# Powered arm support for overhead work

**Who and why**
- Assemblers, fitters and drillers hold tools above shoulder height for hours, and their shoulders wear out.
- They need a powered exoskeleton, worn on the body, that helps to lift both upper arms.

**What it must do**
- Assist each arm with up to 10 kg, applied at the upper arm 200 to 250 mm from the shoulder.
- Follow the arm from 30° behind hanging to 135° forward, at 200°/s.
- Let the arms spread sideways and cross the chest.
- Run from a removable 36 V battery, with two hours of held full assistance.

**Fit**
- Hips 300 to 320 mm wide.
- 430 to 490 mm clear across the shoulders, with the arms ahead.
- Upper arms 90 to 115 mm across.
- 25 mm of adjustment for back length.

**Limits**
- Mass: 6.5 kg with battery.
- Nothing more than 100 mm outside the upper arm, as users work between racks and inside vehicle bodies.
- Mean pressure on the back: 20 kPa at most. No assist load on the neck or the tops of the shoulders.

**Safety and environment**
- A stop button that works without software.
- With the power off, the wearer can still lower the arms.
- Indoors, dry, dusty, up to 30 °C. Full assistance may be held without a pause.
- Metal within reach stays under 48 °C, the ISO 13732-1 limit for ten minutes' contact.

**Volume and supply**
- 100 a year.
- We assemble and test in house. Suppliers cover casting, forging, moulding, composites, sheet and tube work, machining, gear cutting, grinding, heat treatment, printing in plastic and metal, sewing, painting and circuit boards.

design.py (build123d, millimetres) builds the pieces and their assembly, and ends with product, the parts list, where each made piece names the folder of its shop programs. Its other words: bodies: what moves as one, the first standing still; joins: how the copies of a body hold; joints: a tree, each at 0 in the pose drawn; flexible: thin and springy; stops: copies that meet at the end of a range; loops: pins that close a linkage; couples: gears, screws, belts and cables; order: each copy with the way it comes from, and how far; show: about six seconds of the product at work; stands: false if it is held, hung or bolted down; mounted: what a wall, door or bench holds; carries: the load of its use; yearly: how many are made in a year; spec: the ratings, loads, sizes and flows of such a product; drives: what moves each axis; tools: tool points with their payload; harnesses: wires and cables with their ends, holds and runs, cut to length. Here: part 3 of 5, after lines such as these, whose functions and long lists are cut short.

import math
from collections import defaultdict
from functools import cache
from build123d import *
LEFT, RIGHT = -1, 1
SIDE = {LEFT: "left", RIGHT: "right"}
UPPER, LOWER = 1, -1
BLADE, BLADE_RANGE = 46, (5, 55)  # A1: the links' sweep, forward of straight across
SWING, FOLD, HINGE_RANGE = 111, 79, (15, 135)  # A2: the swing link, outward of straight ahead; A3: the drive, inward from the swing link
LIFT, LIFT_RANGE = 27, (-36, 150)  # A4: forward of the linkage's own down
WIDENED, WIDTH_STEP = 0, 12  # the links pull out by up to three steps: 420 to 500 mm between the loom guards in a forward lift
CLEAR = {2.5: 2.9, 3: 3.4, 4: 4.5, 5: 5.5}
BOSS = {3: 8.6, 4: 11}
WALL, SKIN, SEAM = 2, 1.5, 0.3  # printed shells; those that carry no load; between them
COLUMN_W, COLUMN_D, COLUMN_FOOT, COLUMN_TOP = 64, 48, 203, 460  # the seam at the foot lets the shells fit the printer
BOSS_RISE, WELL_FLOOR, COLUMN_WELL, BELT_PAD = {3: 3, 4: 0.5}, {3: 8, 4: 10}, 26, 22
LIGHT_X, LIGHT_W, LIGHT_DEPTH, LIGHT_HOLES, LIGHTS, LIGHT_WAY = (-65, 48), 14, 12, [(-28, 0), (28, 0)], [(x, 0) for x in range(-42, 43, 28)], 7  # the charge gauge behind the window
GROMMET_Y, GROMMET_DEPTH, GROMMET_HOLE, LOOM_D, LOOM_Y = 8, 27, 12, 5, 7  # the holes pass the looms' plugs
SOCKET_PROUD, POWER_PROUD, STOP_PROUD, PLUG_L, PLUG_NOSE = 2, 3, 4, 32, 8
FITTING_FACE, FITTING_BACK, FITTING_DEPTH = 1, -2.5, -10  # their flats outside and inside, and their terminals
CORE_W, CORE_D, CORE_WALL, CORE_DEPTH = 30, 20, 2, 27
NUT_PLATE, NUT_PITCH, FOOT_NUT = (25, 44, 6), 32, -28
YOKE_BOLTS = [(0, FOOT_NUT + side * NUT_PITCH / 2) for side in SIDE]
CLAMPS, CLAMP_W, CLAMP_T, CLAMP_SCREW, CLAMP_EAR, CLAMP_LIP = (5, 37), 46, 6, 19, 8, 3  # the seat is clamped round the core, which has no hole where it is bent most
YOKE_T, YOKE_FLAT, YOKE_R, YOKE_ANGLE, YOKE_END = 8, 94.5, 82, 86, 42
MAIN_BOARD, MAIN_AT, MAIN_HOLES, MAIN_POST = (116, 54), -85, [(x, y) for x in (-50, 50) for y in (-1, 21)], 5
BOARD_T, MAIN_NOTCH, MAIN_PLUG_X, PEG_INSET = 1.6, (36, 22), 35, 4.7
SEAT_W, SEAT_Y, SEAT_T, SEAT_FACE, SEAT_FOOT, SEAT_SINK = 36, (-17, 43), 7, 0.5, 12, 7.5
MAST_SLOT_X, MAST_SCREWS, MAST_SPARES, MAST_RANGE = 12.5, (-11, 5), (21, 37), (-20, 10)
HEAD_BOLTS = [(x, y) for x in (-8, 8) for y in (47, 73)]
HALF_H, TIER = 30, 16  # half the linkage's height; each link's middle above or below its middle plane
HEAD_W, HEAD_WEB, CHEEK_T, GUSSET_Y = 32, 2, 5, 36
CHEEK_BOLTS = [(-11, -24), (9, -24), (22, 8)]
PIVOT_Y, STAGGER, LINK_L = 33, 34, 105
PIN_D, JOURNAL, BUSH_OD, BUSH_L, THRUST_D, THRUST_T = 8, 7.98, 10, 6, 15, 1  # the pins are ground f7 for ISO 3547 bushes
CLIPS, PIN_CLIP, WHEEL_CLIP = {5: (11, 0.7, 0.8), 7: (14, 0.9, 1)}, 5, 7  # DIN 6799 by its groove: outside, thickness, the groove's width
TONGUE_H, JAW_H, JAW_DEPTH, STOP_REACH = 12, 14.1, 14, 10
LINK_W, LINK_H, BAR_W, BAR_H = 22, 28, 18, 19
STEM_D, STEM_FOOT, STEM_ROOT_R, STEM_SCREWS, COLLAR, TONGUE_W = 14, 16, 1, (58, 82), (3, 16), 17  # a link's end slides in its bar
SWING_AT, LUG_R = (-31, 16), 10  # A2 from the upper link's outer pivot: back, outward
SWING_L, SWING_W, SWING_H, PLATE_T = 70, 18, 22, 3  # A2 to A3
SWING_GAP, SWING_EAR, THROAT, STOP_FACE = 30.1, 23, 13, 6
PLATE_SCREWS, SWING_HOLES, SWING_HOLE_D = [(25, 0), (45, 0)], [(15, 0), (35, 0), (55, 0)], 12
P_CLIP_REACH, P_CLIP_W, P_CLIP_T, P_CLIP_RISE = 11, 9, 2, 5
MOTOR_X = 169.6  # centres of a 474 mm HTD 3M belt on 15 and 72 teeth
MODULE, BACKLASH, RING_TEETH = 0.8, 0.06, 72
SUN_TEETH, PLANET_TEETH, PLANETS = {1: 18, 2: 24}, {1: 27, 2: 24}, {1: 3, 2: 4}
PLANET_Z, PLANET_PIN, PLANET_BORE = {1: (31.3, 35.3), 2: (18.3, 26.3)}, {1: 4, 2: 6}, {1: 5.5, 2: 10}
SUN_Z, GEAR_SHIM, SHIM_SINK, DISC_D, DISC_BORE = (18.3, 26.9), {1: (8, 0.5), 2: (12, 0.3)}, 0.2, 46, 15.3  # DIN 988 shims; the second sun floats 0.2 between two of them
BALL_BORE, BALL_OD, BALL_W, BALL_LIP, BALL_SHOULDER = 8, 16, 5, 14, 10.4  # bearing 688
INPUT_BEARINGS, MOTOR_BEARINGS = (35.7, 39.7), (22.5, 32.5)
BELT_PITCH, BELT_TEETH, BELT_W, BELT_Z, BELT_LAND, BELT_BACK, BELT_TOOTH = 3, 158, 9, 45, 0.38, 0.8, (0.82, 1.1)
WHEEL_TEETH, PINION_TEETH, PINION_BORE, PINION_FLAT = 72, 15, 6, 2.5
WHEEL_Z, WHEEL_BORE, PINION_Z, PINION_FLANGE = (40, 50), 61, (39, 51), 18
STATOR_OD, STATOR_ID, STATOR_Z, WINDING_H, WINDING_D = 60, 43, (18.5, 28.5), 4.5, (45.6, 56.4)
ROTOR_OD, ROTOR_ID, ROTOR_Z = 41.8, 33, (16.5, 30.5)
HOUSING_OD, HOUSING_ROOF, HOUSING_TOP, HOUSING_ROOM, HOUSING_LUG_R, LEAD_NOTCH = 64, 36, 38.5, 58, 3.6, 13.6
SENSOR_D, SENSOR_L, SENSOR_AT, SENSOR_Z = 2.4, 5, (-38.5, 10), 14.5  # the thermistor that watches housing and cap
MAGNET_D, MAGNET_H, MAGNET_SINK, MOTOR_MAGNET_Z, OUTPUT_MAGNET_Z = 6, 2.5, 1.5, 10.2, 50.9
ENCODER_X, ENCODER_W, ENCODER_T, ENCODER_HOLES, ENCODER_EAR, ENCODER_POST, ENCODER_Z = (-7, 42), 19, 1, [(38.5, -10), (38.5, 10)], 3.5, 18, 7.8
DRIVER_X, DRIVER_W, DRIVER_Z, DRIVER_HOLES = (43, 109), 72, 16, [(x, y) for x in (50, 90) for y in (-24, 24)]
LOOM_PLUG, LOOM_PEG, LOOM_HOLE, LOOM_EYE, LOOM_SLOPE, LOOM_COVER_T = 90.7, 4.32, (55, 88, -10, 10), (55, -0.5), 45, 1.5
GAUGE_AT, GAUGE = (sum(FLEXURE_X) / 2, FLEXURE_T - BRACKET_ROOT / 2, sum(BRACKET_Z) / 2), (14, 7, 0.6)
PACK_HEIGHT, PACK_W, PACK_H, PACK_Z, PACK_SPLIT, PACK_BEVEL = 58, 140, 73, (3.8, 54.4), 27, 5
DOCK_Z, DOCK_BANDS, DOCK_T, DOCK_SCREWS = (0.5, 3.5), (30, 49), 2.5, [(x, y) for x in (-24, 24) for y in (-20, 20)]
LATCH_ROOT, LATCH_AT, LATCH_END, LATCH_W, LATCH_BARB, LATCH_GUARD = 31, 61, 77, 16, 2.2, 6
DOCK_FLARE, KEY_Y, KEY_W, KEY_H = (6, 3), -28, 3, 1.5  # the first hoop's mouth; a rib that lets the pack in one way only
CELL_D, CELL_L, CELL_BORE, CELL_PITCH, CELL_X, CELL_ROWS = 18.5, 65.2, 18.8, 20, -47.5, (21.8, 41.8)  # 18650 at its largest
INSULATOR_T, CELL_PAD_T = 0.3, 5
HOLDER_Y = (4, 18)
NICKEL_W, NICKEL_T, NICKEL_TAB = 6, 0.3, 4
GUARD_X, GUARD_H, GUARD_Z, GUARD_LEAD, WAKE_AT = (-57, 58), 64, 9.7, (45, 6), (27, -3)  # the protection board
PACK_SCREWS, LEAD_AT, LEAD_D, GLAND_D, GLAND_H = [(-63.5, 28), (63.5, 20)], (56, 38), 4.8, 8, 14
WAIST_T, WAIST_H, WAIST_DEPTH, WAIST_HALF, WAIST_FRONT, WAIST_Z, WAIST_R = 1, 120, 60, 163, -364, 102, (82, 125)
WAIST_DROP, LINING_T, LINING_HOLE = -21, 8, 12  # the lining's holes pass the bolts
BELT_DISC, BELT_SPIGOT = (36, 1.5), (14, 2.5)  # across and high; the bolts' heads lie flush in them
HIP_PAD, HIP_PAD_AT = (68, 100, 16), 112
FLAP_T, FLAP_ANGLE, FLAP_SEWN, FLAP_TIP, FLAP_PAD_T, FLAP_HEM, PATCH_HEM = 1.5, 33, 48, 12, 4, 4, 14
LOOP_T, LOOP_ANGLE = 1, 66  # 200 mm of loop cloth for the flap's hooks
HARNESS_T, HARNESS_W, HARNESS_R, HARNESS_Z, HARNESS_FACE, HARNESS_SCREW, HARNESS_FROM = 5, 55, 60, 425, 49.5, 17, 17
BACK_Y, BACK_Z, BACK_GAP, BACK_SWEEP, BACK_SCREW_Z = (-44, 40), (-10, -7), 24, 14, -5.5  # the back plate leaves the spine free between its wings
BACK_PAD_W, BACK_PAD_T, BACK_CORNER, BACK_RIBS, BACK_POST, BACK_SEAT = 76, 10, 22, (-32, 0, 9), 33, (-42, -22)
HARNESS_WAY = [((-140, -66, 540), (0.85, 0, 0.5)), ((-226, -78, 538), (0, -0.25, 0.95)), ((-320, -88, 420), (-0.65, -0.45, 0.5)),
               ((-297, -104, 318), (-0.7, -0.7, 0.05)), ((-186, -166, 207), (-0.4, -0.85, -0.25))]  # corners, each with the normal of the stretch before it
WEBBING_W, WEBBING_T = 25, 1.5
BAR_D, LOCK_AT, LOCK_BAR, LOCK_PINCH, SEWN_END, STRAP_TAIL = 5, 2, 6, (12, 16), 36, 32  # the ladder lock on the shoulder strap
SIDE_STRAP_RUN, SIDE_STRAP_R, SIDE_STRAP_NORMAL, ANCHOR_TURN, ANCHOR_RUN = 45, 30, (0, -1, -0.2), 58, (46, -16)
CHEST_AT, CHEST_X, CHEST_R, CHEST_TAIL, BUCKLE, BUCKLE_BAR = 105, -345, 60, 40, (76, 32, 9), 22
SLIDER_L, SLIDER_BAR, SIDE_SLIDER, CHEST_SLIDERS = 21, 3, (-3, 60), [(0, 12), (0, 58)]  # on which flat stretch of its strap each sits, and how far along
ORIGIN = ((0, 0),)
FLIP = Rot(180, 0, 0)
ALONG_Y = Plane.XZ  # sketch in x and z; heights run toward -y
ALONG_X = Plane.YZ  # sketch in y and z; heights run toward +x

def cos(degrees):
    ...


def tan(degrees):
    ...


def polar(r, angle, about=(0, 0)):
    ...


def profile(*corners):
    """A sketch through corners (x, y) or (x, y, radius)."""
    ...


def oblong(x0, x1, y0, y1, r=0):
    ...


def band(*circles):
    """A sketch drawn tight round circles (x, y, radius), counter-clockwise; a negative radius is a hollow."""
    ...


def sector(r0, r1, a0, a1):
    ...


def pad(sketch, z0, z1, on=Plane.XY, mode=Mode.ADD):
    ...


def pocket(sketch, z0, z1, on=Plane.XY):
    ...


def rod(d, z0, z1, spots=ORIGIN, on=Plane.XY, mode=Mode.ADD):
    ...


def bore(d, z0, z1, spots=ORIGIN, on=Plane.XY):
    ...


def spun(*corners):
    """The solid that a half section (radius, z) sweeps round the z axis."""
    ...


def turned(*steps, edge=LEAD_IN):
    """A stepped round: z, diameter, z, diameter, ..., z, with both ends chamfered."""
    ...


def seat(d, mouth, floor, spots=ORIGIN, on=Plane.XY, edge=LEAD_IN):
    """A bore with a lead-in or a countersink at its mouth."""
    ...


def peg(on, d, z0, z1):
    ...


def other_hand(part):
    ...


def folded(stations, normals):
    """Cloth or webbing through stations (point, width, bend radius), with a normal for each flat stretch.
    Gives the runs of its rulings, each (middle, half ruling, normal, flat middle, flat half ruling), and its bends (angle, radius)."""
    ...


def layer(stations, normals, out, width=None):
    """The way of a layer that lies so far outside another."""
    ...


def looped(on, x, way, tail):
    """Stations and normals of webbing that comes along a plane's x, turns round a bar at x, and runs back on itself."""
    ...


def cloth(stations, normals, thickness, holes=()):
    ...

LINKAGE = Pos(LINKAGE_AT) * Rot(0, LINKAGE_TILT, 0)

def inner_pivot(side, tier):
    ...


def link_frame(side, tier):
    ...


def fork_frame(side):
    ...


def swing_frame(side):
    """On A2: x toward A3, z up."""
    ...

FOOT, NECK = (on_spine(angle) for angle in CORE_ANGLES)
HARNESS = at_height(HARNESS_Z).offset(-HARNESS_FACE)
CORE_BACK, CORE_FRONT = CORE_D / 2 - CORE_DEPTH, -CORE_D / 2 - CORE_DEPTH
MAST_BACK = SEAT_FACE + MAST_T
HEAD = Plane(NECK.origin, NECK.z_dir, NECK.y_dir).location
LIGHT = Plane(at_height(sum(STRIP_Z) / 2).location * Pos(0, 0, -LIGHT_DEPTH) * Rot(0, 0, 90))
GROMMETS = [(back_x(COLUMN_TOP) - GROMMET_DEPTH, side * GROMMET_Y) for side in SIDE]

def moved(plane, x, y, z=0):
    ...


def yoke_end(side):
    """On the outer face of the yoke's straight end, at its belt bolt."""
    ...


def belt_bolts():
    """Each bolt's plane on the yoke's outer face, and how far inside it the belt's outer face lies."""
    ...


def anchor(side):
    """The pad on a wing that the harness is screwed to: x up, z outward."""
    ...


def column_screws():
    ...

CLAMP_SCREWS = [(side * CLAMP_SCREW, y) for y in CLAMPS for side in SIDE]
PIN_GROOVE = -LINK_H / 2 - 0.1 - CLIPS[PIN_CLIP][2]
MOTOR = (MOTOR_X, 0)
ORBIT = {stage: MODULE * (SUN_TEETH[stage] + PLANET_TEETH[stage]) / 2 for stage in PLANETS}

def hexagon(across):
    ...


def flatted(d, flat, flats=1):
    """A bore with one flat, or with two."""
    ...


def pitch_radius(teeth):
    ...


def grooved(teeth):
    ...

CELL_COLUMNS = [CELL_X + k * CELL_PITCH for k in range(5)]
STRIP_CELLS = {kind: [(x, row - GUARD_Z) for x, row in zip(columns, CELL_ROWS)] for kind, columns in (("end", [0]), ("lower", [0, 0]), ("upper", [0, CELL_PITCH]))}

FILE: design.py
def make_cell_holder():
    with BuildPart() as holder:
        pad(oblong(GUARD_X[0] - 1, GUARD_X[1], GUARD_Z + BOARD_T, PACK_Z[1] - WALL - 0.1, 1), *HOLDER_Y, ALONG_Y)
        bore(CELL_BORE, *HOLDER_Y, [(x, z) for x in CELL_COLUMNS for z in CELL_ROWS], ALONG_Y)
        pocket(oblong(CELL_COLUMNS[-1] + CELL_PITCH / 2 + 1, GUARD_X[1] - WALL, GUARD_Z + BOARD_T + WALL, PACK_Z[1] - 2 * WALL, 2), *HOLDER_Y, ALONG_Y)
    return holder.part


def make_cell_pad():
    """Under the lid; squeezed by a third, it holds the cells down"""
    with BuildPart() as cushion:
        pad(oblong(CELL_COLUMNS[0] - 6, CELL_COLUMNS[-1] + 6, CELL_ROWS[0] - 6, CELL_ROWS[1] + 6, 3), 0, CELL_PAD_T)
    return cushion.part


def cell_strip(cells):
    """Lies on the cells' ends; its tab is bent round the board's edge onto a pad. y runs from the board's face across the cells"""
    with BuildPart() as strip:
        with BuildSketch():
            with Locations((0, (NICKEL_T + cells[0][1]) / 2)):
                Rectangle(NICKEL_W, cells[0][1] - NICKEL_T)
            with Locations(cells[0]):
                Circle(NICKEL_W / 2)
            for cell in cells[1:]:
                SlotCenterPoint(tuple((a + b) / 2 for a, b in zip(cells[0], cell)), cell, NICKEL_W)
        extrude(amount=NICKEL_T)
        pad(Pos(NICKEL_T, -NICKEL_T) * sector(NICKEL_T, 2 * NICKEL_T, 90, 180), -NICKEL_W / 2, NICKEL_W / 2, ALONG_X)
        pad(oblong(-NICKEL_T, 0, -NICKEL_TAB, -NICKEL_T), -NICKEL_W / 2, NICKEL_W / 2, ALONG_X)
    return strip.part


def make_end_strip():
    return cell_strip(STRIP_CELLS["end"])


def make_lower_strip():
    return cell_strip(STRIP_CELLS["lower"])


def make_upper_strip():
    return cell_strip(STRIP_CELLS["upper"])


def make_battery_dock():
    """The pack slides in from the right, through both hoops, up to the lip; the latch snaps up behind it, and lets go under 9 N on its tab."""
    half, end, top = PACK_H / 2 + SEAM, PACK_W / 2 + 2 * SEAM, PACK_Z[1] + SEAM
    barb, slit = PACK_Z[0] + LATCH_BARB, LATCH_W / 2 + 1
    mouth = [(ALONG_X.offset(DOCK_BANDS[1] - back), flare) for back, flare in ((DOCK_FLARE[0], 0), (0, DOCK_FLARE[1]))]
    hoop = lambda out, floor, r=0: profile((-half - out, floor), (half + out, floor), (half + out, top + out, r), (-half - out, top + out, r))
    with BuildPart() as dock:
        pad(hoop(DOCK_T, DOCK_Z[0], DOCK_T), -DOCK_BANDS[1], DOCK_BANDS[1], ALONG_X)
        loft([plane * hoop(DOCK_T + flare, DOCK_Z[0], DOCK_T) for plane, flare in mouth])
        loft([plane * hoop(flare, DOCK_Z[1]) for plane, flare in mouth], mode=Mode.SUBTRACT)
        pocket(hoop(0, DOCK_Z[1]), -end, end, ALONG_X)
        pocket(oblong(-DOCK_BANDS[0], DOCK_BANDS[0], 10 - half, 2 * half, 4), DOCK_Z[1], 2 * top)
        pad(oblong(-end - DOCK_T, 0, 3 - half, half - 3), *DOCK_Z)
        pad(oblong(-end - DOCK_T, -end, 3 - half, half - 3), DOCK_Z[0], DOCK_Z[1] + 4)
        pad(oblong(0, LATCH_END + 3, -slit - LATCH_GUARD, slit + LATCH_GUARD, 3), *DOCK_Z)  # two fingers guard the tab
        pocket(oblong(LATCH_ROOT, PACK_W, -slit, slit), *DOCK_Z)
        pad(profile((LATCH_ROOT, DOCK_Z[0]), (LATCH_END, DOCK_Z[0]), (LATCH_END, DOCK_Z[1]), (LATCH_AT + 5.5, DOCK_Z[1]), (LATCH_AT + 1, barb),
                    (LATCH_AT, barb), (LATCH_AT, DOCK_Z[1]), (LATCH_ROOT, DOCK_Z[1])), -LATCH_W / 2, LATCH_W / 2, ALONG_Y)
        pocket(oblong(-end, end, KEY_Y - KEY_W / 2 - 2 * SEAM, KEY_Y + KEY_W / 2 + 2 * SEAM), DOCK_Z[1] - KEY_H, DOCK_Z[1])
        seat(CLEAR[4], *DOCK_Z[::-1], DOCK_SCREWS, edge=2.3)
    return dock.part


# ---------------------------------------------------------------- bare boards
def bare_board(x, width, thickness, holes, notch=None, ears=None):
    with BuildPart() as board:
        pad(oblong(*x, -width / 2, width / 2, 2), 0, thickness)
        if ears:
            pad(ears, 0, thickness)
            fillet([edge for edge in board.edges().filter_by(Axis.Z) if abs(edge.center().X - ears.bounding_box().min.X) < 0.01 and abs(edge.center().Y) < width / 2 + 0.01], 1.5)
        for d, spots in holes.items():
            bore(d, 0, thickness, spots)
        if notch:
            pocket(oblong(-notch[0] / 2, notch[0] / 2, width / 2 - notch[1], width, 2), 0, thickness)
    return board.part


def make_main_board():
    return bare_board((-MAIN_BOARD[0] / 2, MAIN_BOARD[0] / 2), MAIN_BOARD[1], BOARD_T, {3.2: MAIN_HOLES, 3: [(side * LOOM_Y, MAIN_BOARD[1] / 2 - MAIN_NOTCH[1] - PEG_INSET) for side in SIDE]}, MAIN_NOTCH)


def make_driver_board():
    return bare_board(DRIVER_X, DRIVER_W, BOARD_T, {3.2: DRIVER_HOLES, 3: [(DRIVER_X[1] - PEG_INSET, 0), (LOOM_PLUG - LOOM_PEG, 0)]})


def make_encoder_board():
    x, y = ENCODER_HOLES[1]
    return bare_board(ENCODER_X, ENCODER_W, ENCODER_T, {2.7: ENCODER_HOLES}, ears=oblong(x - ENCODER_EAR, ENCODER_X[1], -y - ENCODER_EAR, y + ENCODER_EAR, 2))


def make_light_board():
    return bare_board(LIGHT_X, LIGHT_W, BOARD_T, {3.2: LIGHT_HOLES})


def make_protection_board():
    return bare_board(GUARD_X, GUARD_H, BOARD_T, {1.6: [(GUARD_LEAD[0] + x, GUARD_LEAD[1]) for x in (0, 5.4)]})


# ---------------------------------------------------------------- belt and harness
def corner_of(*planes):
    """Where three planes (point, normal) meet."""
    normals = [Vector(n) for _, n in planes]
    sums = [normals[k - 2].cross(normals[k - 1]) * Vector(planes[k][0]).dot(normals[k]) for k in range(3)]
    return (sums[0] + sums[1] + sums[2]) / normals[0].dot(normals[1].cross(normals[2]))


def waist_side(side, out=0):
    normal = Plane(FOOT.location * yoke_end(side)).z_dir
    return FOOT.from_local_coords((side * WAIST_HALF, WAIST_DROP, -WAIST_DEPTH)) + normal * out, normal


def waist_front(side):
    """The left end lies under its loop cloth."""
    return WAIST_FRONT + LOOP_T * (side == LEFT)


def waist_corner(side, out=0):
    return corner_of(waist_side(side, out), ((waist_front(side) - out, 0, 0), (1, 0, 0)), ((0, 0, WAIST_Z), (0, 0, 1)))


def waist_way():
    half = lambda side: [((waist_front(side), side, WAIST_Z), WAIST_H, 0), (waist_corner(side), WAIST_H, WAIST_R[1]), (waist_side(side)[0], WAIST_H + 10, WAIST_R[0])]
    return half(LEFT) + half(RIGHT)[::-1], [(-1, 0, 0), waist_side(LEFT)[1], FOOT.z_dir, waist_side(RIGHT)[1], (-1, 0, 0)]


def lap_way(out, start, angle, tip_width):
    """A layer so far outside the belt's left end: from y = start, so many degrees round its corner."""
    ahead, r, beside = Vector(-1, 0, 0), WAIST_R[1] + out, waist_side(LEFT)[1]
    axis = Axis((0, 0, 0), ahead.cross(beside))
    along = axis.direction.cross(ahead)
    corner = waist_corner(LEFT, out) - along * (r * (tan(ahead.get_angle(beside) / 2) - tan(angle / 2)))
    tip = corner + along.rotate(axis, angle) * (r * tan(angle / 2) + FLAP_TIP)
    return [(corner - along * (start - corner.Y), WAIST_H, 0), (corner, WAIST_H, r), (tip, tip_width, 0)], [ahead, ahead.rotate(axis, angle)]


def loop_way():
    return lap_way((WAIST_T + LOOP_T) / 2, -FLAP_HEM, LOOP_ANGLE, WAIST_H)


def flap_way():
    return lap_way((WAIST_T + FLAP_T) / 2 + LOOP_T, FLAP_SEWN, FLAP_ANGLE, WAIST_H - 2 * FLAP_TIP)


def patch_way():
    stations, normals = lap_way(WAIST_T + LOOP_T + FLAP_T + FLAP_PAD_T, FLAP_SEWN - PATCH_HEM, FLAP_ANGLE - math.degrees(PATCH_HEM / WAIST_R[1]), WAIST_H - FLAP_TIP)
    return [(spot, wide - 2 * PATCH_HEM, r) for spot, wide, r in stations], normals


def lining_way():
    return layer(*waist_way(), -(WAIST_T + LINING_T) / 2)


def flap_pad_way():
    stations, normals = layer(*flap_way(), (FLAP_T + FLAP_PAD_T) / 2)
    corner = stations[1][0]
    return [(spot + (corner - spot).normalized() * FLAP_HEM if not r else spot, wide - 2 * FLAP_HEM, r) for spot, wide, r in stations], normals


def hip_pad_plane(side):
    """On the lining's flat side: x forward, z inward."""
    (back, normal), inward = waist_side(side), WAIST_T / 2 + LINING_T
    return moved(Plane(back, waist_corner(side) - back, -normal), HIP_PAD_AT, 0, inward)


def harness_way(start=HARNESS_FROM):
    on_column = lambda y: HARNESS.from_local_coords((-HARNESS_SCREW - y / 4.5, y, -WEBBING_T - HARNESS_T / 2))
    stations = [(on_column(start), WEBBING_W + 8, 0), (on_column(45), HARNESS_W - 12, HARNESS_R)]
    stations += [(point, HARNESS_W, HARNESS_R) for point, _ in HARNESS_WAY[:-1]] + [(HARNESS_WAY[-1][0], WEBBING_W + 9, 0)]
    return stations, [HARNESS.z_dir] + [normal for _, normal in HARNESS_WAY]


def harness_tail():
    """The plane of webbing that lies on the shoulder strap's last stretch: x runs on past its end."""
    end, _, up, _, _ = folded(*harness_way())[0][-1][0]
    return Plane(end + up * ((HARNESS_T + WEBBING_T) / 2), end - Vector(HARNESS_WAY[-2][0]), up)


def shoulder_webbing_way():
    """It carries the load from the column's screw over the padding, and ends in a sewn loop round the ladder lock's bar."""
    stations, normals = layer(*harness_way(BACK_SEAT[1] + 4), (HARNESS_T + WEBBING_T) / 2, WEBBING_W)
    loop, turns = looped(harness_tail(), LOCK_AT - LOCK_BAR, 1, SEWN_END)
    return stations[:-1] + loop, normals + turns


def side_strap_way():
    """From its free tail round the ladder lock's middle bar to the wing."""
    tail, end = harness_tail(), anchor(LEFT).offset(WEBBING_T / 2)
    points = [tail.from_local_coords((SIDE_STRAP_RUN, 0))] + [end.from_local_coords(polar(r, ANCHOR_TURN)) for r in ANCHOR_RUN]
    loop, turns = looped(tail, LOCK_AT + LOCK_BAR, -1, STRAP_TAIL)
    return loop[::-1] + [(point, WEBBING_W, SIDE_STRAP_R) for point in points], turns[::-1] + [tail.z_dir, SIDE_STRAP_NORMAL, end.z_dir]


def buckle_plane():
    return Plane((CHEST_X, 0, harness_tail().from_local_coords((-CHEST_AT, 0, WEBBING_T)).Z), (0, 1, 0), (-1, 0, 0))


def chest_strap_way():
    tail = harness_tail()
    start = tail.from_local_coords((-CHEST_AT, 0, WEBBING_T))
    corner = corner_of((start, tail.z_dir), ((CHEST_X, 0, 0), (1, 0, 0)), (start, (0, 0, 1)))
    loop, turns = looped(buckle_plane(), -BUCKLE_BAR, 1, CHEST_TAIL)
    return [(start, WEBBING_W, 0), (corner, WEBBING_W, CHEST_R), *loop], [tail.z_dir, (-1, 0, 0), *turns]

def slider_plane(way, stretch, along):
    """In a strap, so far along one of its flat stretches."""
    runs = folded(*way)[0]
    start, _, up, _, _ = runs[stretch][-1]
    return moved(Plane(start, runs[stretch + 1][0][0] - start, up), along, 0)


def handed(plane, side):
    """A plane of the harness's left side, on either side."""
    return Plane(*(Vector(v.X, -side * v.Y, v.Z) for v in (plane.origin, plane.x_dir, plane.z_dir)))


def belt_holes(d):
    return [peg(plane, d, face + 1, face - 2 * LINING_T) for plane, face in belt_bolts()]


def make_waist_belt():
    """Ballistic nylon; it hangs on the spigots of four discs, which clamp it to the frame."""
    return cloth(*waist_way(), WAIST_T, belt_holes(BELT_SPIGOT[0] + SEAM))


def make_belt_disc():
    with BuildPart() as disc:
        turned(-BELT_SPIGOT[1], BELT_SPIGOT[0], 0, *BELT_DISC)
        seat(CLEAR[5], BELT_DISC[1], -BELT_SPIGOT[1], edge=3)
    return disc.part


def make_loop_cloth():
    return cloth(*loop_way(), LOOP_T)


def make_hip_pad():
    long, high, thick = HIP_PAD
    with BuildPart() as cushion:
        pad(oblong(-long / 2, long / 2, -high / 2, high / 2, thick), 0, thick)
    return cushion.part


def make_belt_lining():
    return cloth(*lining_way(), LINING_T, belt_holes(LINING_HOLE))


def make_belt_flap():
    return cloth(*flap_way(), FLAP_T)


def make_flap_pad():
    return cloth(*flap_pad_way(), FLAP_PAD_T)


def make_flap_patch():
    return cloth(*patch_way(), WAIST_T)


def back_wing(side):
    """The front face of a wing of the back plate: x outward from the middle of its root, z backward."""
    return Pos(side * BACK_GAP, sum(BACK_Y) / 2, BACK_Z[0]) * Rot(0, 0, 90 - 90 * side) * Rot(0, BACK_SWEEP, 0)


def back_wing_outline(r):
    half = (BACK_Y[1] - BACK_Y[0]) / 2
    return profile((0, -half, r), (BACK_PAD_W, -half, BACK_CORNER), (BACK_PAD_W, half, BACK_CORNER), (0, half, r))


def make_back_plate():
    """It bridges the shoulder straps, and its two bosses clamp their webbing to the column"""
    (front, back), screws = BACK_Z, [(side * HARNESS_SCREW, 0) for side in SIDE]
    half = [(BACK_GAP, back - 1), polar(BACK_PAD_W - BACK_CORNER / 2, -BACK_SWEEP, (BACK_GAP, back - 1)), (BACK_GAP + BACK_CORNER / 2, -WEBBING_T)]
    with BuildPart() as plate:
        pad(oblong(-BACK_GAP - 1, BACK_GAP + 1, *BACK_Y), front, back)
        for side in SIDE:
            pad(back_wing_outline(0), 0, back - front, Plane(back_wing(side)))
        for y in BACK_RIBS:
            pad(profile(*half, *((-x, z) for x, z in half[::-1])), -y - WALL, WALL - y, ALONG_Y)
        rod(BOSS[4] + 6, back, -WEBBING_T, screws)
        rod(3 * WALL, back, -WEBBING_T, [(0, BACK_POST)])
        bore(CLEAR[4], front, 0, screws)
        bore(BOSS[4] + 1.5, front, BACK_SCREW_Z, screws)
    return plate.part


def make_back_pad():
    """At full assistance the two press on the back with 189 N, which is 15 kPa"""
    with BuildPart() as cushion:
        pad(back_wing_outline(6), 0, BACK_PAD_T)
    return cushion.part


@cache
def make_shoulder_webbing_left():
    return cloth(*shoulder_webbing_way(), WEBBING_T, [peg(moved(HARNESS, -HARNESS_SCREW, 0), CLEAR[4], -WEBBING_T - 1, 1)])


def make_shoulder_webbing_right():
    return other_hand(make_shoulder_webbing_left())


@cache
def make_shoulder_strap_left():
    return cloth(*harness_way(), HARNESS_T)


def make_shoulder_strap_right():
    return other_hand(make_shoulder_strap_left())


@cache
def make_side_strap_left():
    return cloth(*side_strap_way(), WEBBING_T, [peg(anchor(LEFT), CLEAR[4], -1, WEBBING_T + 1)])


def make_side_strap_right():
    return other_hand(make_side_strap_left())


@cache
def make_chest_strap_left():
    return cloth(*chest_strap_way(), WEBBING_T)


def make_chest_strap_right():
    return other_hand(make_chest_strap_left())


HEADS = {"ISO4762": {3: (5.5, 3, 2.5), 4: (7, 4, 3), 5: (8.5, 5, 4)}, "ISO7380": {2.5: (4.7, 1.4, 1.5), 3: (5.7, 1.65, 2), 4: (7.6, 2.2, 2.5), 5: (9.5, 2.75, 3)},
         "ISO10642": {3: (6.72, 1.86, 2), 4: (8.96, 2.48, 2.5), 5: (11.2, 3.1, 3)}, "ISO4026": {4: (4, 0, 2)}}  # across, high, key


@cache
def make_screw(standard, d, length):
    across, high, key = HEADS[standard][d]
    head = {"ISO4762": [(d / 2, 0), (across / 2, 0), (across / 2, high - 0.3), (across / 2 - 0.3, high), (0, high)],
            "ISO7380": [(d / 2, 0), (across / 2, 0), (across / 2, 0.15 * high), (0.36 * across, high, 0.8 * high), (0, high)],
            "ISO10642": [(d / 2, -high), (across / 2, 0), (0, 0)], "ISO4026": [(d / 2, 0), (0, 0)]}[standard]
    with BuildPart() as screw:
        add(spun((0, -length), (0.38 * d, -length), (d / 2, 0.12 * d - length), *head))
        pocket(hexagon(key), head[-1][1], head[-1][1] - 0.55 * key)
    return screw.part


@cache
def make_ring(inside, outside, z0, z1):
    """Washers, inserts, plain bushes, needle bearings and bearing rings."""
    with BuildPart() as ring:
        rod(outside, z0, z1)
        bore(inside, z0, z1)
    return ring.part


@cache
def make_dowel(d, length):
    with BuildPart() as dowel:
        turned(0, d, length, edge=min(d, length) / 10)
    return dowel.part


def make_nut(d, across, high):
    with BuildPart() as nut:
        pad(hexagon(across), 0, high)
        bore(d, 0, high)
    return nut.part


def make_retaining_clip(d):
    outside, thick, _ = CLIPS[d]
    throat, mouth = 0.41 * d, 0.49 * d
    with BuildPart() as clip:
        rod(outside, 0, thick)
        bore(d, 0, thick)
        pocket(profile((0, -throat), (0.29 * d, -throat), (outside / 2, -mouth), (outside / 2, mouth), (0.29 * d, throat), (0, throat)), 0, thick)
        for side in SIDE:
            pocket(sector(throat, 0.71 * d, side * 80, side * 150), 0, thick)
    return clip.part


def make_cable_gland():
    with BuildPart() as gland:
        add(spun((0, -6), (GLAND_D / 2, -6), (GLAND_D / 2, 0), (5.4, 0), (5.4, GLAND_H, 2), (0, GLAND_H)))
        for z in (0, 6):
            pad(hexagon(GLAND_D + 3), z, z + 4)
        bore(LEAD_D, -6, GLAND_H)
    return gland.part


@cache
def make_standoff(d, length):
    with BuildPart() as post:
        pad(hexagon(d + 2), 0, length)
        rod(d, -3, 0)
        bore(d, length - min(length - 0.5, 6), length)
    return post.part


@cache
def make_grommet():
    with BuildPart() as grommet:
        turned(-WALL - 1.5, GROMMET_HOLE + 3, -WALL, GROMMET_HOLE, 0, GROMMET_HOLE + 3, 1.5, edge=0.6)
        bore(LOOM_D, -2 * WALL, WALL)
    return grommet.part


def make_loom_clip():
    with BuildPart() as clip:
        pad(oblong(-P_CLIP_W / 2, P_CLIP_W / 2, -P_CLIP_W / 2, P_CLIP_REACH), 0, P_CLIP_T)
        rod(LOOM_D + P_CLIP_T, -P_CLIP_W / 2, P_CLIP_W / 2, [(P_CLIP_REACH, P_CLIP_RISE)], ALONG_X)
        bore(LOOM_D, -P_CLIP_W, P_CLIP_W, [(P_CLIP_REACH, P_CLIP_RISE)], ALONG_X)
        bore(CLEAR[4], 0, P_CLIP_T)
    return clip.part


def make_stator():
    with BuildPart() as stack:
        rod(STATOR_OD, *STATOR_Z)
        bore(STATOR_ID, *STATOR_Z)
        with PolarLocations(STATOR_ID / 2, 18):
            Box(2.4, 1.2, 2 * HOUSING_TOP, mode=Mode.SUBTRACT)
    return stack.part


def make_winding():
    inner, outer = (d / 2 for d in WINDING_D)
    with BuildPart() as coils:
        for z, way in zip(STATOR_Z, (-1, 1)):
            add(spun((inner, z), (outer, z), *((r, z + way * (WINDING_H - drop)) for r, drop in ((outer, 1.2), (outer - 1.2, 0), (inner + 1.2, 0), (inner, 1.2)))))
            with Locations((0, 0, z + way * WINDING_H)), PolarLocations((inner + outer) / 2, 18, start_angle=10):
                Box(outer - inner + 2, 0.9, 1.5 * WINDING_H, mode=Mode.SUBTRACT)
    return coils.part


def make_rotor():
    with BuildPart() as rotor:
        rod(ROTOR_OD, *ROTOR_Z)
        bore(ROTOR_ID, *ROTOR_Z)
        with PolarLocations(ROTOR_OD / 2, 20):
            Box(4.8, 0.5, 2 * HOUSING_TOP, mode=Mode.SUBTRACT)
    return rotor.part


def make_motor_pulley():
    low, high = PINION_Z
    with BuildPart() as pulley:
        pad(grooved(PINION_TEETH), low, high)
        rod(PINION_FLANGE, low, low + 1)
        rod(PINION_FLANGE, high - 1, high)
        pocket(flatted(PINION_BORE, PINION_FLAT), low, high)
    return pulley.part


def make_toothed_belt():
    big, small = pitch_radius(WHEEL_TEETH), pitch_radius(PINION_TEETH)
    lean = math.degrees(math.asin((big - small) / MOTOR_X))
    wrapped, run = big * math.radians(90 + lean), MOTOR_X * cos(lean)

    def spot(s, h):
        """So far along the belt from the back of the wheel, and so far outside the pitch line."""
        loop = BELT_PITCH * BELT_TEETH
        way, s = (1, s % loop) if s % loop <= loop / 2 else (-1, -s % loop)
        x, y = (polar(big + h, 180 - math.degrees(s / big)) if s < wrapped else polar(s - wrapped, -lean, polar(big + h, 90 - lean)) if s < wrapped + run
                else polar(small + h, 90 - lean - math.degrees((s - wrapped - run) / small), MOTOR))
        return x, way * y

    half, deep = BELT_TOOTH
    teeth = [[spot(k * BELT_PITCH + s, -BELT_LAND - h) for s, h in ((-half, 0), (0, deep), (half, 0), (BELT_PITCH - half, 0))] for k in range(BELT_TEETH)]
    inside = Wire([edge for tooth in teeth for edge in (Edge.make_three_point_arc(*tooth[:3]), Edge.make_line(*tooth[2:]))])
    with BuildPart() as belt:
        pad(Face(band((0, 0, big + BELT_BACK), (*MOTOR, small + BELT_BACK)).outer_wire(), [inside]), BELT_Z - BELT_W / 2, BELT_Z + BELT_W / 2)
    return belt.part


def make_strain_gauge():
    with BuildPart() as gauge:
        Box(*GAUGE, align=(Align.CENTER, Align.CENTER, Align.MIN))
    return gauge.part


def make_cell():
    with BuildPart() as cell:
        turned(0, CELL_D, CELL_L - INSULATOR_T, 9, CELL_L, edge=0.2)
    return cell.part


def make_panel_fitting(d, proud, mouth=0):
    """A button, or with a mouth a socket."""
    with BuildPart() as body:
        turned(FITTING_DEPTH, d, FITTING_FACE, d + 3, FITTING_FACE + 1.2, d - 1, FITTING_FACE + proud, edge=0.6)
        if mouth:
            bore(mouth, FITTING_FACE + proud - mouth, FITTING_FACE + proud)
    return body.part


def make_panel_nut(d, face=FITTING_BACK):
    with BuildPart() as nut:
        pad(hexagon(d + 3), face - 2.5, face)
        bore(d, FITTING_DEPTH, 0)
    return nut.part


def make_battery_plug():
    with BuildPart() as plug:
        add(spun((0, -PLUG_NOSE), (PLUG_NOSE / 2, -PLUG_NOSE), (PLUG_NOSE / 2, 0), (6.5, 0), (6.5, 9), (5.5, 10), (5.5, 14), (6, 15), (6, 22), (4.5, 24), (3.2, PLUG_L), (0, PLUG_L)))
    return plug.part


BAR_Z, BAR_HALF = (BAR_D + WEBBING_T) / 2, WEBBING_W / 2 + 0.5


def locking_bars(x, way):
    """The bar that the webbing turns round, and the one that pinches its tail."""
    rod(BAR_D, -BAR_HALF - 1, BAR_HALF + 1, [(x, BAR_Z)], ALONG_Y)
    pad(oblong(*(x + way * along for along in LOCK_PINCH), -BAR_HALF - 1, BAR_HALF + 1, 1), 1.5 * WEBBING_T + 0.1, 2 * BAR_Z)


def make_chest_buckle():
    long, wide, thick = BUCKLE
    with BuildPart() as buckle:
        pad(oblong(-long / 2, long / 2, -wide / 2, wide / 2, 2), BAR_Z - thick / 2, BAR_Z + thick / 2)
        fillet(buckle.edges().filter_by(Plane.XY), 1)
        for side in SIDE:
            pocket(oblong(side * (BUCKLE_BAR - LOCK_BAR), side * long, -BAR_HALF, BAR_HALF), -thick, thick)
            locking_bars(side * BUCKLE_BAR, side)
            bore(14, -thick, thick, [(0, side * (wide / 2 + 3))])
    return buckle.part


def make_strap_slider():
    half, wide = SLIDER_L / 2, BAR_HALF + SLIDER_BAR
    with BuildPart() as frame:
        pad(oblong(-half, half, -wide, wide, SLIDER_BAR), -WEBBING_T / 2, WEBBING_T / 2 + SLIDER_BAR)
        pocket(oblong(-half, half, -BAR_HALF, BAR_HALF), -WEBBING_T / 2, WEBBING_T / 2)
        for side in SIDE:
            pocket(oblong(side * SLIDER_BAR / 2, side * (half - SLIDER_BAR), -BAR_HALF, BAR_HALF), 0, SLIDER_L)
    return frame.part


def make_strap_adjuster():
    with BuildPart() as frame:
        for side in SIDE:
            pad(oblong(-LOCK_BAR - BAR_Z, LOCK_BAR + LOCK_PINCH[1] + 1, 0, 2 * BAR_Z + 0.5, 1), side * BAR_HALF, side * (BAR_HALF + 3), ALONG_Y)
        rod(BAR_D, -BAR_HALF, BAR_HALF, [(-LOCK_BAR, BAR_Z)], ALONG_Y)
        locking_bars(LOCK_BAR, 1)
    return frame.part


# ---------------------------------------------------------------- where each copy goes, in the order of assembly
# Screws are of class 10.9 or better, and those in metal get medium threadlocker.
# Wrapped bushes and drawn needle cups are drawn at their nominal sizes: their own oversize gives the press
PLACES, BODIES, JOINS, JOINTS, STOPS, LOOPS, COUPLES, DRIVES, TOOLS = defaultdict(list), defaultdict(list), [], [], [], [], [], [], []
ORDER, COPY = [], {}
UP, DOWN = (0, 0, 1), (0, 0, -1)


def point(frame, *at):
    return list((frame * Pos(*at)).position)


def pointing(frame, way):
    return list((frame * Pos(*way)).position - frame.position)


class Bench:
    """A list of assembly steps, with the frame that places are given in and the body that the copies move with."""

    def __init__(self, frame, body, steps=None):
        self.frame, self.body, self.steps = frame.location if isinstance(frame, Plane) else frame, body, [] if steps is None else steps

    def on(self, frame=None, body=None):
        return Bench(frame or self.frame, body or self.body, self.steps)

    def at(self, place):
        return self.on(self.frame * place)

    def name(self, piece, place=Location()):
        PLACES[piece].append(self.frame * place)
        BODIES[self.body].append(f"{piece}-{len(PLACES[piece])}")
        return BODIES[self.body][-1]

    def step(self, copies, way=UP, travel=40, **words):
        self.steps.append({"put": copies, **(words or ({"from": pointing(self.frame, way), "travel": travel} if self.steps else {}))})

    def put(self, piece, spots=ORIGIN, z=0, way=UP, travel=40, join=(), **words):
        """One copy at each spot; gives the name of the first."""
        copies = [self.name(piece, Pos(x, y, z)) for x, y in spots]
        self.step(copies, way, travel, **words)
        JOINS.extend([copy, *join] for copy in copies if join)
        return copies[0]

    def under(self, piece, spots=ORIGIN, z=0, **words):
        """The same, upside down and from below."""
        return self.at(FLIP).put(piece, [(x, -y) for x, y in spots], -z, **words)

    def take(self, name, other, way=UP, travel=60):
        self.steps.append({"group": name, "steps": other.steps})
        self.step(["@" + name], way, travel)

    def bearing(self, z, housing, shaft_body, kind="Ball bearing", way=DOWN):
        rings = [self.name(kind + " outer ring", Pos(0, 0, z)), self.on(body=shaft_body).name(kind + " inner ring", Pos(0, 0, z))]
        self.step(rings, way)
        JOINS.append([rings[0], housing, "press"])
        return rings[1]

    def bushes(self, half, ears, lower="Hinge bush"):
        """Two plain bushes, pressed into a jaw's ears from outside until they are flush."""
        for turn, piece in ((Location(), "Hinge bush"), (FLIP, lower)):
            self.at(turn).put(piece, z=half, join=(ears, "press"))

    def thrust_washers(self, gap, way):
        """Slid in above and below a tongue, before its pin."""
        for z in (-gap / 2, gap / 2 - THRUST_T):
            self.put("Thrust washer", z=z, way=way, travel=22)

    def clip(self, piece, z, shaft, angle=0):
        """It comes from the side that lies at this angle."""
        self.at(Rot(0, 0, angle + 180)).put(piece, z=z, way=(-1, 0, 0), travel=12, join=(shaft, "snap"))

    def link_pin(self, tier, tongue, clip_from):
        outward = self.at(Rot(90 - 90 * tier, 0, 0))
        outward.clip("Pin clip", PIN_GROOVE, outward.put("Link pin", join=(tongue, "press")), tier * clip_from)

    def swing_pin(self, ears_body, open_side, screw_side):
        self.on(body=ears_body).thrust_washers(SWING_GAP, (*polar(1, open_side), 0))
        self.put("Swing pin", travel=60)
        self.under("Wide washer M4", z=-SWING_EAR - 0.1)
        self.under("Button screw M4x8", z=-SWING_EAR - 1.1)
        return self.at(Rot(-90 * screw_side, 0, 0)).put("Set screw M4x5", z=JOURNAL / 2 + 5, travel=12)


def joint(name, on, moves, frame, axis=UP, kind="hinge", **words):
    JOINTS.append({"name": name, "type": kind, "on": on, "moves": moves, "at": point(frame, 0, 0, 0), "axis": pointing(frame, axis), **words})
    return name


def from_pose(limits, pose):
    return [limit - pose for limit in limits]


def raised(hand, **others):
    """The upright hinges follow the wearer's arm, which is raised before it crosses the chest."""
    return {"after": {f"{hand} {axis}": value for axis, value in {"lift": 90 - LIFT, **others}.items()}}


def build_spine():
    foot, world = Bench(FOOT, "frame", ORDER), Bench(Location(), "frame", ORDER)
    neck = world.on(NECK)
    foot.put("Hip yoke")
    world.put("Column core", way=(1, 0, 0))
    foot.put("Nut plate", [(0, FOOT_NUT)], CORE_FRONT + CORE_WALL, (0, -1, 0), 90)
    foot.under("Countersunk screw M5x16", YOKE_BOLTS, CORE_FRONT - YOKE_T + 0.15)
    neck.put("Mast seat")
    neck.under("Core clamp", [(0, y) for y in CLAMPS], CORE_FRONT)
    neck.under("Button screw M4x30", CLAMP_SCREWS, CORE_FRONT - CLAMP_T)  # 2 N m each
    main = foot.at(Pos(0, MAIN_AT, CORE_FRONT))
    main.put("Main board post", MAIN_HOLES)
    main.put("Main board", z=MAIN_POST)
    main.put("Button screw M3x5", MAIN_HOLES, MAIN_POST + BOARD_T)

    cover, shell = Bench(Location(), "frame"), Bench(Location(), "frame")
    front, back = cover.put("Column cover"), shell.put("Column shell")
    for plane in column_screws():
        cover.on(plane).put("Insert M3", join=(front, "press"))
    cover.on(HARNESS).under("Insert M4", [(side * HARNESS_SCREW, 0) for side in SIDE], join=(front, "press"))
    shell.put("Window strip", way=(1, 0, 0), join=(back, "glue"))
    shell.put("Grommet", GROMMETS, COLUMN_TOP)  # slit, so that they come out and go round a finished loom
    shell.on(LIGHT).under("Insert M3", LIGHT_HOLES, join=(back, "press"))
    shell.on(LIGHT).put("Light board", z=-BOARD_T, way=DOWN)
    COPY["light screw"] = shell.on(LIGHT).under("Button screw M3x5", LIGHT_HOLES, -BOARD_T)
    world.take("column cover", cover, (-1, 0, 0), 30)
    world.take("column shell", shell, (1, 0, 0.1), 70)
    for plane in column_screws():
        world.on(plane).put("Cap screw M3x30", z=COLUMN_WELL)

    head = Bench(HEAD, "mast")
    head.put("Head")
    mast = head.on(NECK).put("Mast", way=DOWN)
    head.on(NECK).under("Countersunk screw M5x20", HEAD_BOLTS, SEAT_FACE + 0.15)
    for side in SIDE:
        head.on(LINKAGE).put(f"Cheek {SIDE[side]}", way=(0, side, 0))
        for screw, bolts in (("Button screw M5x14", CHEEK_BOLTS[:2]), ("Cap screw M5x16", CHEEK_BOLTS[2:])):
            head.on(LINKAGE * Rot(-90 * side, 0, 0)).put(screw, [(a, -side * h) for a, h in bolts], HEAD_W / 2 + CHEEK_T)
    neck.take("head", head)
    clamps = [(side * MAST_SLOT_X, y) for y in MAST_SCREWS for side in SIDE]
    washer = neck.put("Washer M5", clamps, MAST_BACK)
    neck.put("Button screw M5x20", clamps, MAST_BACK + 1)
    joint("back length", "frame", "mast", NECK.location, (0, 1, 0), "slide", range=MAST_RANGE, holds_by=[washer, mast])


def build_linkage(side):
    hand, cheek = SIDE[side], f"Cheek {SIDE[side]}-1"
    links, ends = {}, {}
    for tier, word in ((UPPER, "upper"), (LOWER, "lower")):
        body = f"{hand} {word} link"
        link = Bench(link_frame(side, tier), body)
        outward, forward = link.at(Rot(90 - 90 * tier, 0, 0)), link.at(Rot(90 - 90 * side, 0, 0))
        links[tier] = outward.put("Shoulder link"), body
        outward.bushes(LINK_H / 2, links[tier][0], "Tip bush")
        COPY[word, side] = forward.put("Link sleeve", way=(1, 0, 0), travel=70)
        ends[tier] = link.at(ALONG_X.location).put("Link end", z=WIDENED, travel=80)
        forward.at(ALONG_Y.location).under("Button screw M4x12", [(x, 0) for x in STEM_SCREWS], -BAR_W / 2)
        there = Bench(link.frame, "mast", ORDER)
        there.take(body, link, (1, 0, 0))
        there.on(body=body).thrust_washers(JAW_H, (0, -side, 0))
        there.link_pin(tier, cheek, -side * BLADE)

    fork = Bench(fork_frame(side), f"{hand} fork")
    ears = fork.put(f"Shoulder fork {hand}")
    fork.at(Pos(SWING_AT[0], side * SWING_AT[1])).bushes(SWING_EAR, ears)
    pivots = {UPPER: Pos(0, 0, TIER), LOWER: Pos(STAGGER, 0, -TIER)}
    for tier, pivot in pivots.items():
        fork.at(pivot * Rot(90 - 90 * tier, 0, 0)).bushes(LINK_H / 2, ears, "Tip bush")
    there = Bench(fork.frame, fork.body, ORDER)
    for pivot in pivots.values():  # grease keeps them on the tongues while the fork goes on
        there.at(pivot).thrust_washers(JAW_H, (0, side, 0))
    there.take(fork.body, fork, (0, side, 0))
    for tier, pivot in pivots.items():
        there.on(body=links[tier][1]).at(pivot).link_pin(tier, ends[tier], 90 * side * (tier > 0))

    swing = Bench(swing_frame(side), f"{hand} swing link")
    top = SWING_H / 2 + PLATE_T
    COPY["block", side] = swing.at(Rot(90 + 90 * side, 0, 0)).put("Swing block")
    for tier in (UPPER, LOWER):
        swing.put("Swing plate", z=tier * (top - PLATE_T / 2), way=(0, 0, tier))
    COPY["clip", side] = swing.on(clip_frame(side)).put("Loom clip")
    swing.on(clip_frame(side)).put("Button screw M4x12", z=P_CLIP_T)
    swing.put("Button screw M4x10", PLATE_SCREWS[1:], top)
    swing.under("Button screw M4x10", PLATE_SCREWS, -top)
    there = Bench(swing.frame, swing.body, ORDER)
    there.on(fork.frame).take(swing.body, swing, (-1, 0, 0))
    there.swing_pin(fork.body, side * SWING, side)

    blade = joint(f"{hand} blade", "mast", links[UPPER][1], inner_pivot(side, UPPER), (0, 0, side), range=from_pose(BLADE_RANGE, BLADE), **raised(hand))
    joint(f"{hand} lower link", "mast", links[LOWER][1], inner_pivot(side, LOWER), (0, 0, side))
    joint(f"{hand} fork", links[UPPER][1], fork.body, fork.frame * Pos(0, 0, TIER), (0, 0, side))
    LOOPS.append({"between": [links[LOWER][1], fork.body], "at": point(fork.frame, STAGGER, 0, -TIER), "axis": pointing(fork.frame, UP)})
    turn = joint(f"{hand} swing", fork.body, swing.body, swing.frame, (0, 0, -side), range=from_pose(HINGE_RANGE, SWING), holds_by="hand", **raised(hand, fold=20 - FOLD))  # the wearer's arm guides it
    STOPS.extend({"joint": blade, "at": at, "between": [links[UPPER][0], cheek]} for at in from_pose(BLADE_RANGE, BLADE))
    STOPS.extend({"joint": turn, "at": at, "between": [COPY["block", side], ears]} for at in from_pose(HINGE_RANGE, SWING))


def build_planets(drive, stage, start, carrier_body, hand):
    """One stage's planets, in mesh with the ring, the first at the angle start. Gives each one's copy and joint."""
    made = []
    for k in range(PLANETS[stage]):
        angle, body = start + 360 * k / PLANETS[stage], f"{hand} planet {stage}{'abcd'[k]}"
        wheel = drive.on(body=body).at(Pos(*polar(ORBIT[stage], angle)) * Rot(0, 0, angle * (1 - RING_TEETH / PLANET_TEETH[stage])))
        wheel.on(body=carrier_body).put(f"Shim {PLANET_PIN[stage]}", z=PLANET_Z[stage][0] - GEAR_SHIM[stage][1])
        copy = wheel.put("First planet" if stage == 1 else "Second planet")
        wheel.put("Planet bush" if stage == 1 else "Needle bearing", z=PLANET_Z[stage][0], join=(copy, "press"))
        made.append((copy, joint(body, carrier_body, body, wheel.frame * Pos(0, 0, sum(PLANET_Z[stage]) / 2))))
    return made


def build_motor(frame, body, rotor_body):
    motor, rotor = Bench(frame, body), Bench(frame, rotor_body)
    housing = motor.put("Motor housing")
    stator = [motor.name("Stator"), motor.name("Winding")]
    motor.step(stator, DOWN)
    JOINS.append([stator[0], housing, "glue"])
    upper = motor.bearing(MOTOR_BEARINGS[1], housing, rotor_body)
    motor.on(body=rotor_body).put("Bearing spacer", way=DOWN)
    lower = motor.bearing(MOTOR_BEARINGS[0], housing, rotor_body)
    shaft = rotor.put("Motor shaft")
    bell = rotor.put("Rotor bell", join=(shaft, "press"))
    magnets = rotor.put("Rotor", join=(bell, "glue"))
    rotor.put("Encoder magnet", z=MOTOR_MAGNET_Z, way=DOWN, join=(shaft, "glue"))
    motor.take(rotor_body, rotor, DOWN)
    JOINS.extend([ring, shaft, "press"] for ring in (upper, lower))
    turning = motor.on(body=rotor_body)
    turning.put("Pulley spacer", z=MOTOR_BEARINGS[1] + BALL_W)
    pulley = turning.put("Motor pulley")
    turning.put("Wide washer M3", z=PINION_Z[1])
    turning.put("Button screw M3x8", z=PINION_Z[1] + 0.8)
    COPY["case thermistor", body] = motor.put("Case thermistor", [SENSOR_AT], SENSOR_Z, join=(housing, "glue"))
    return motor, stator, magnets, pulley
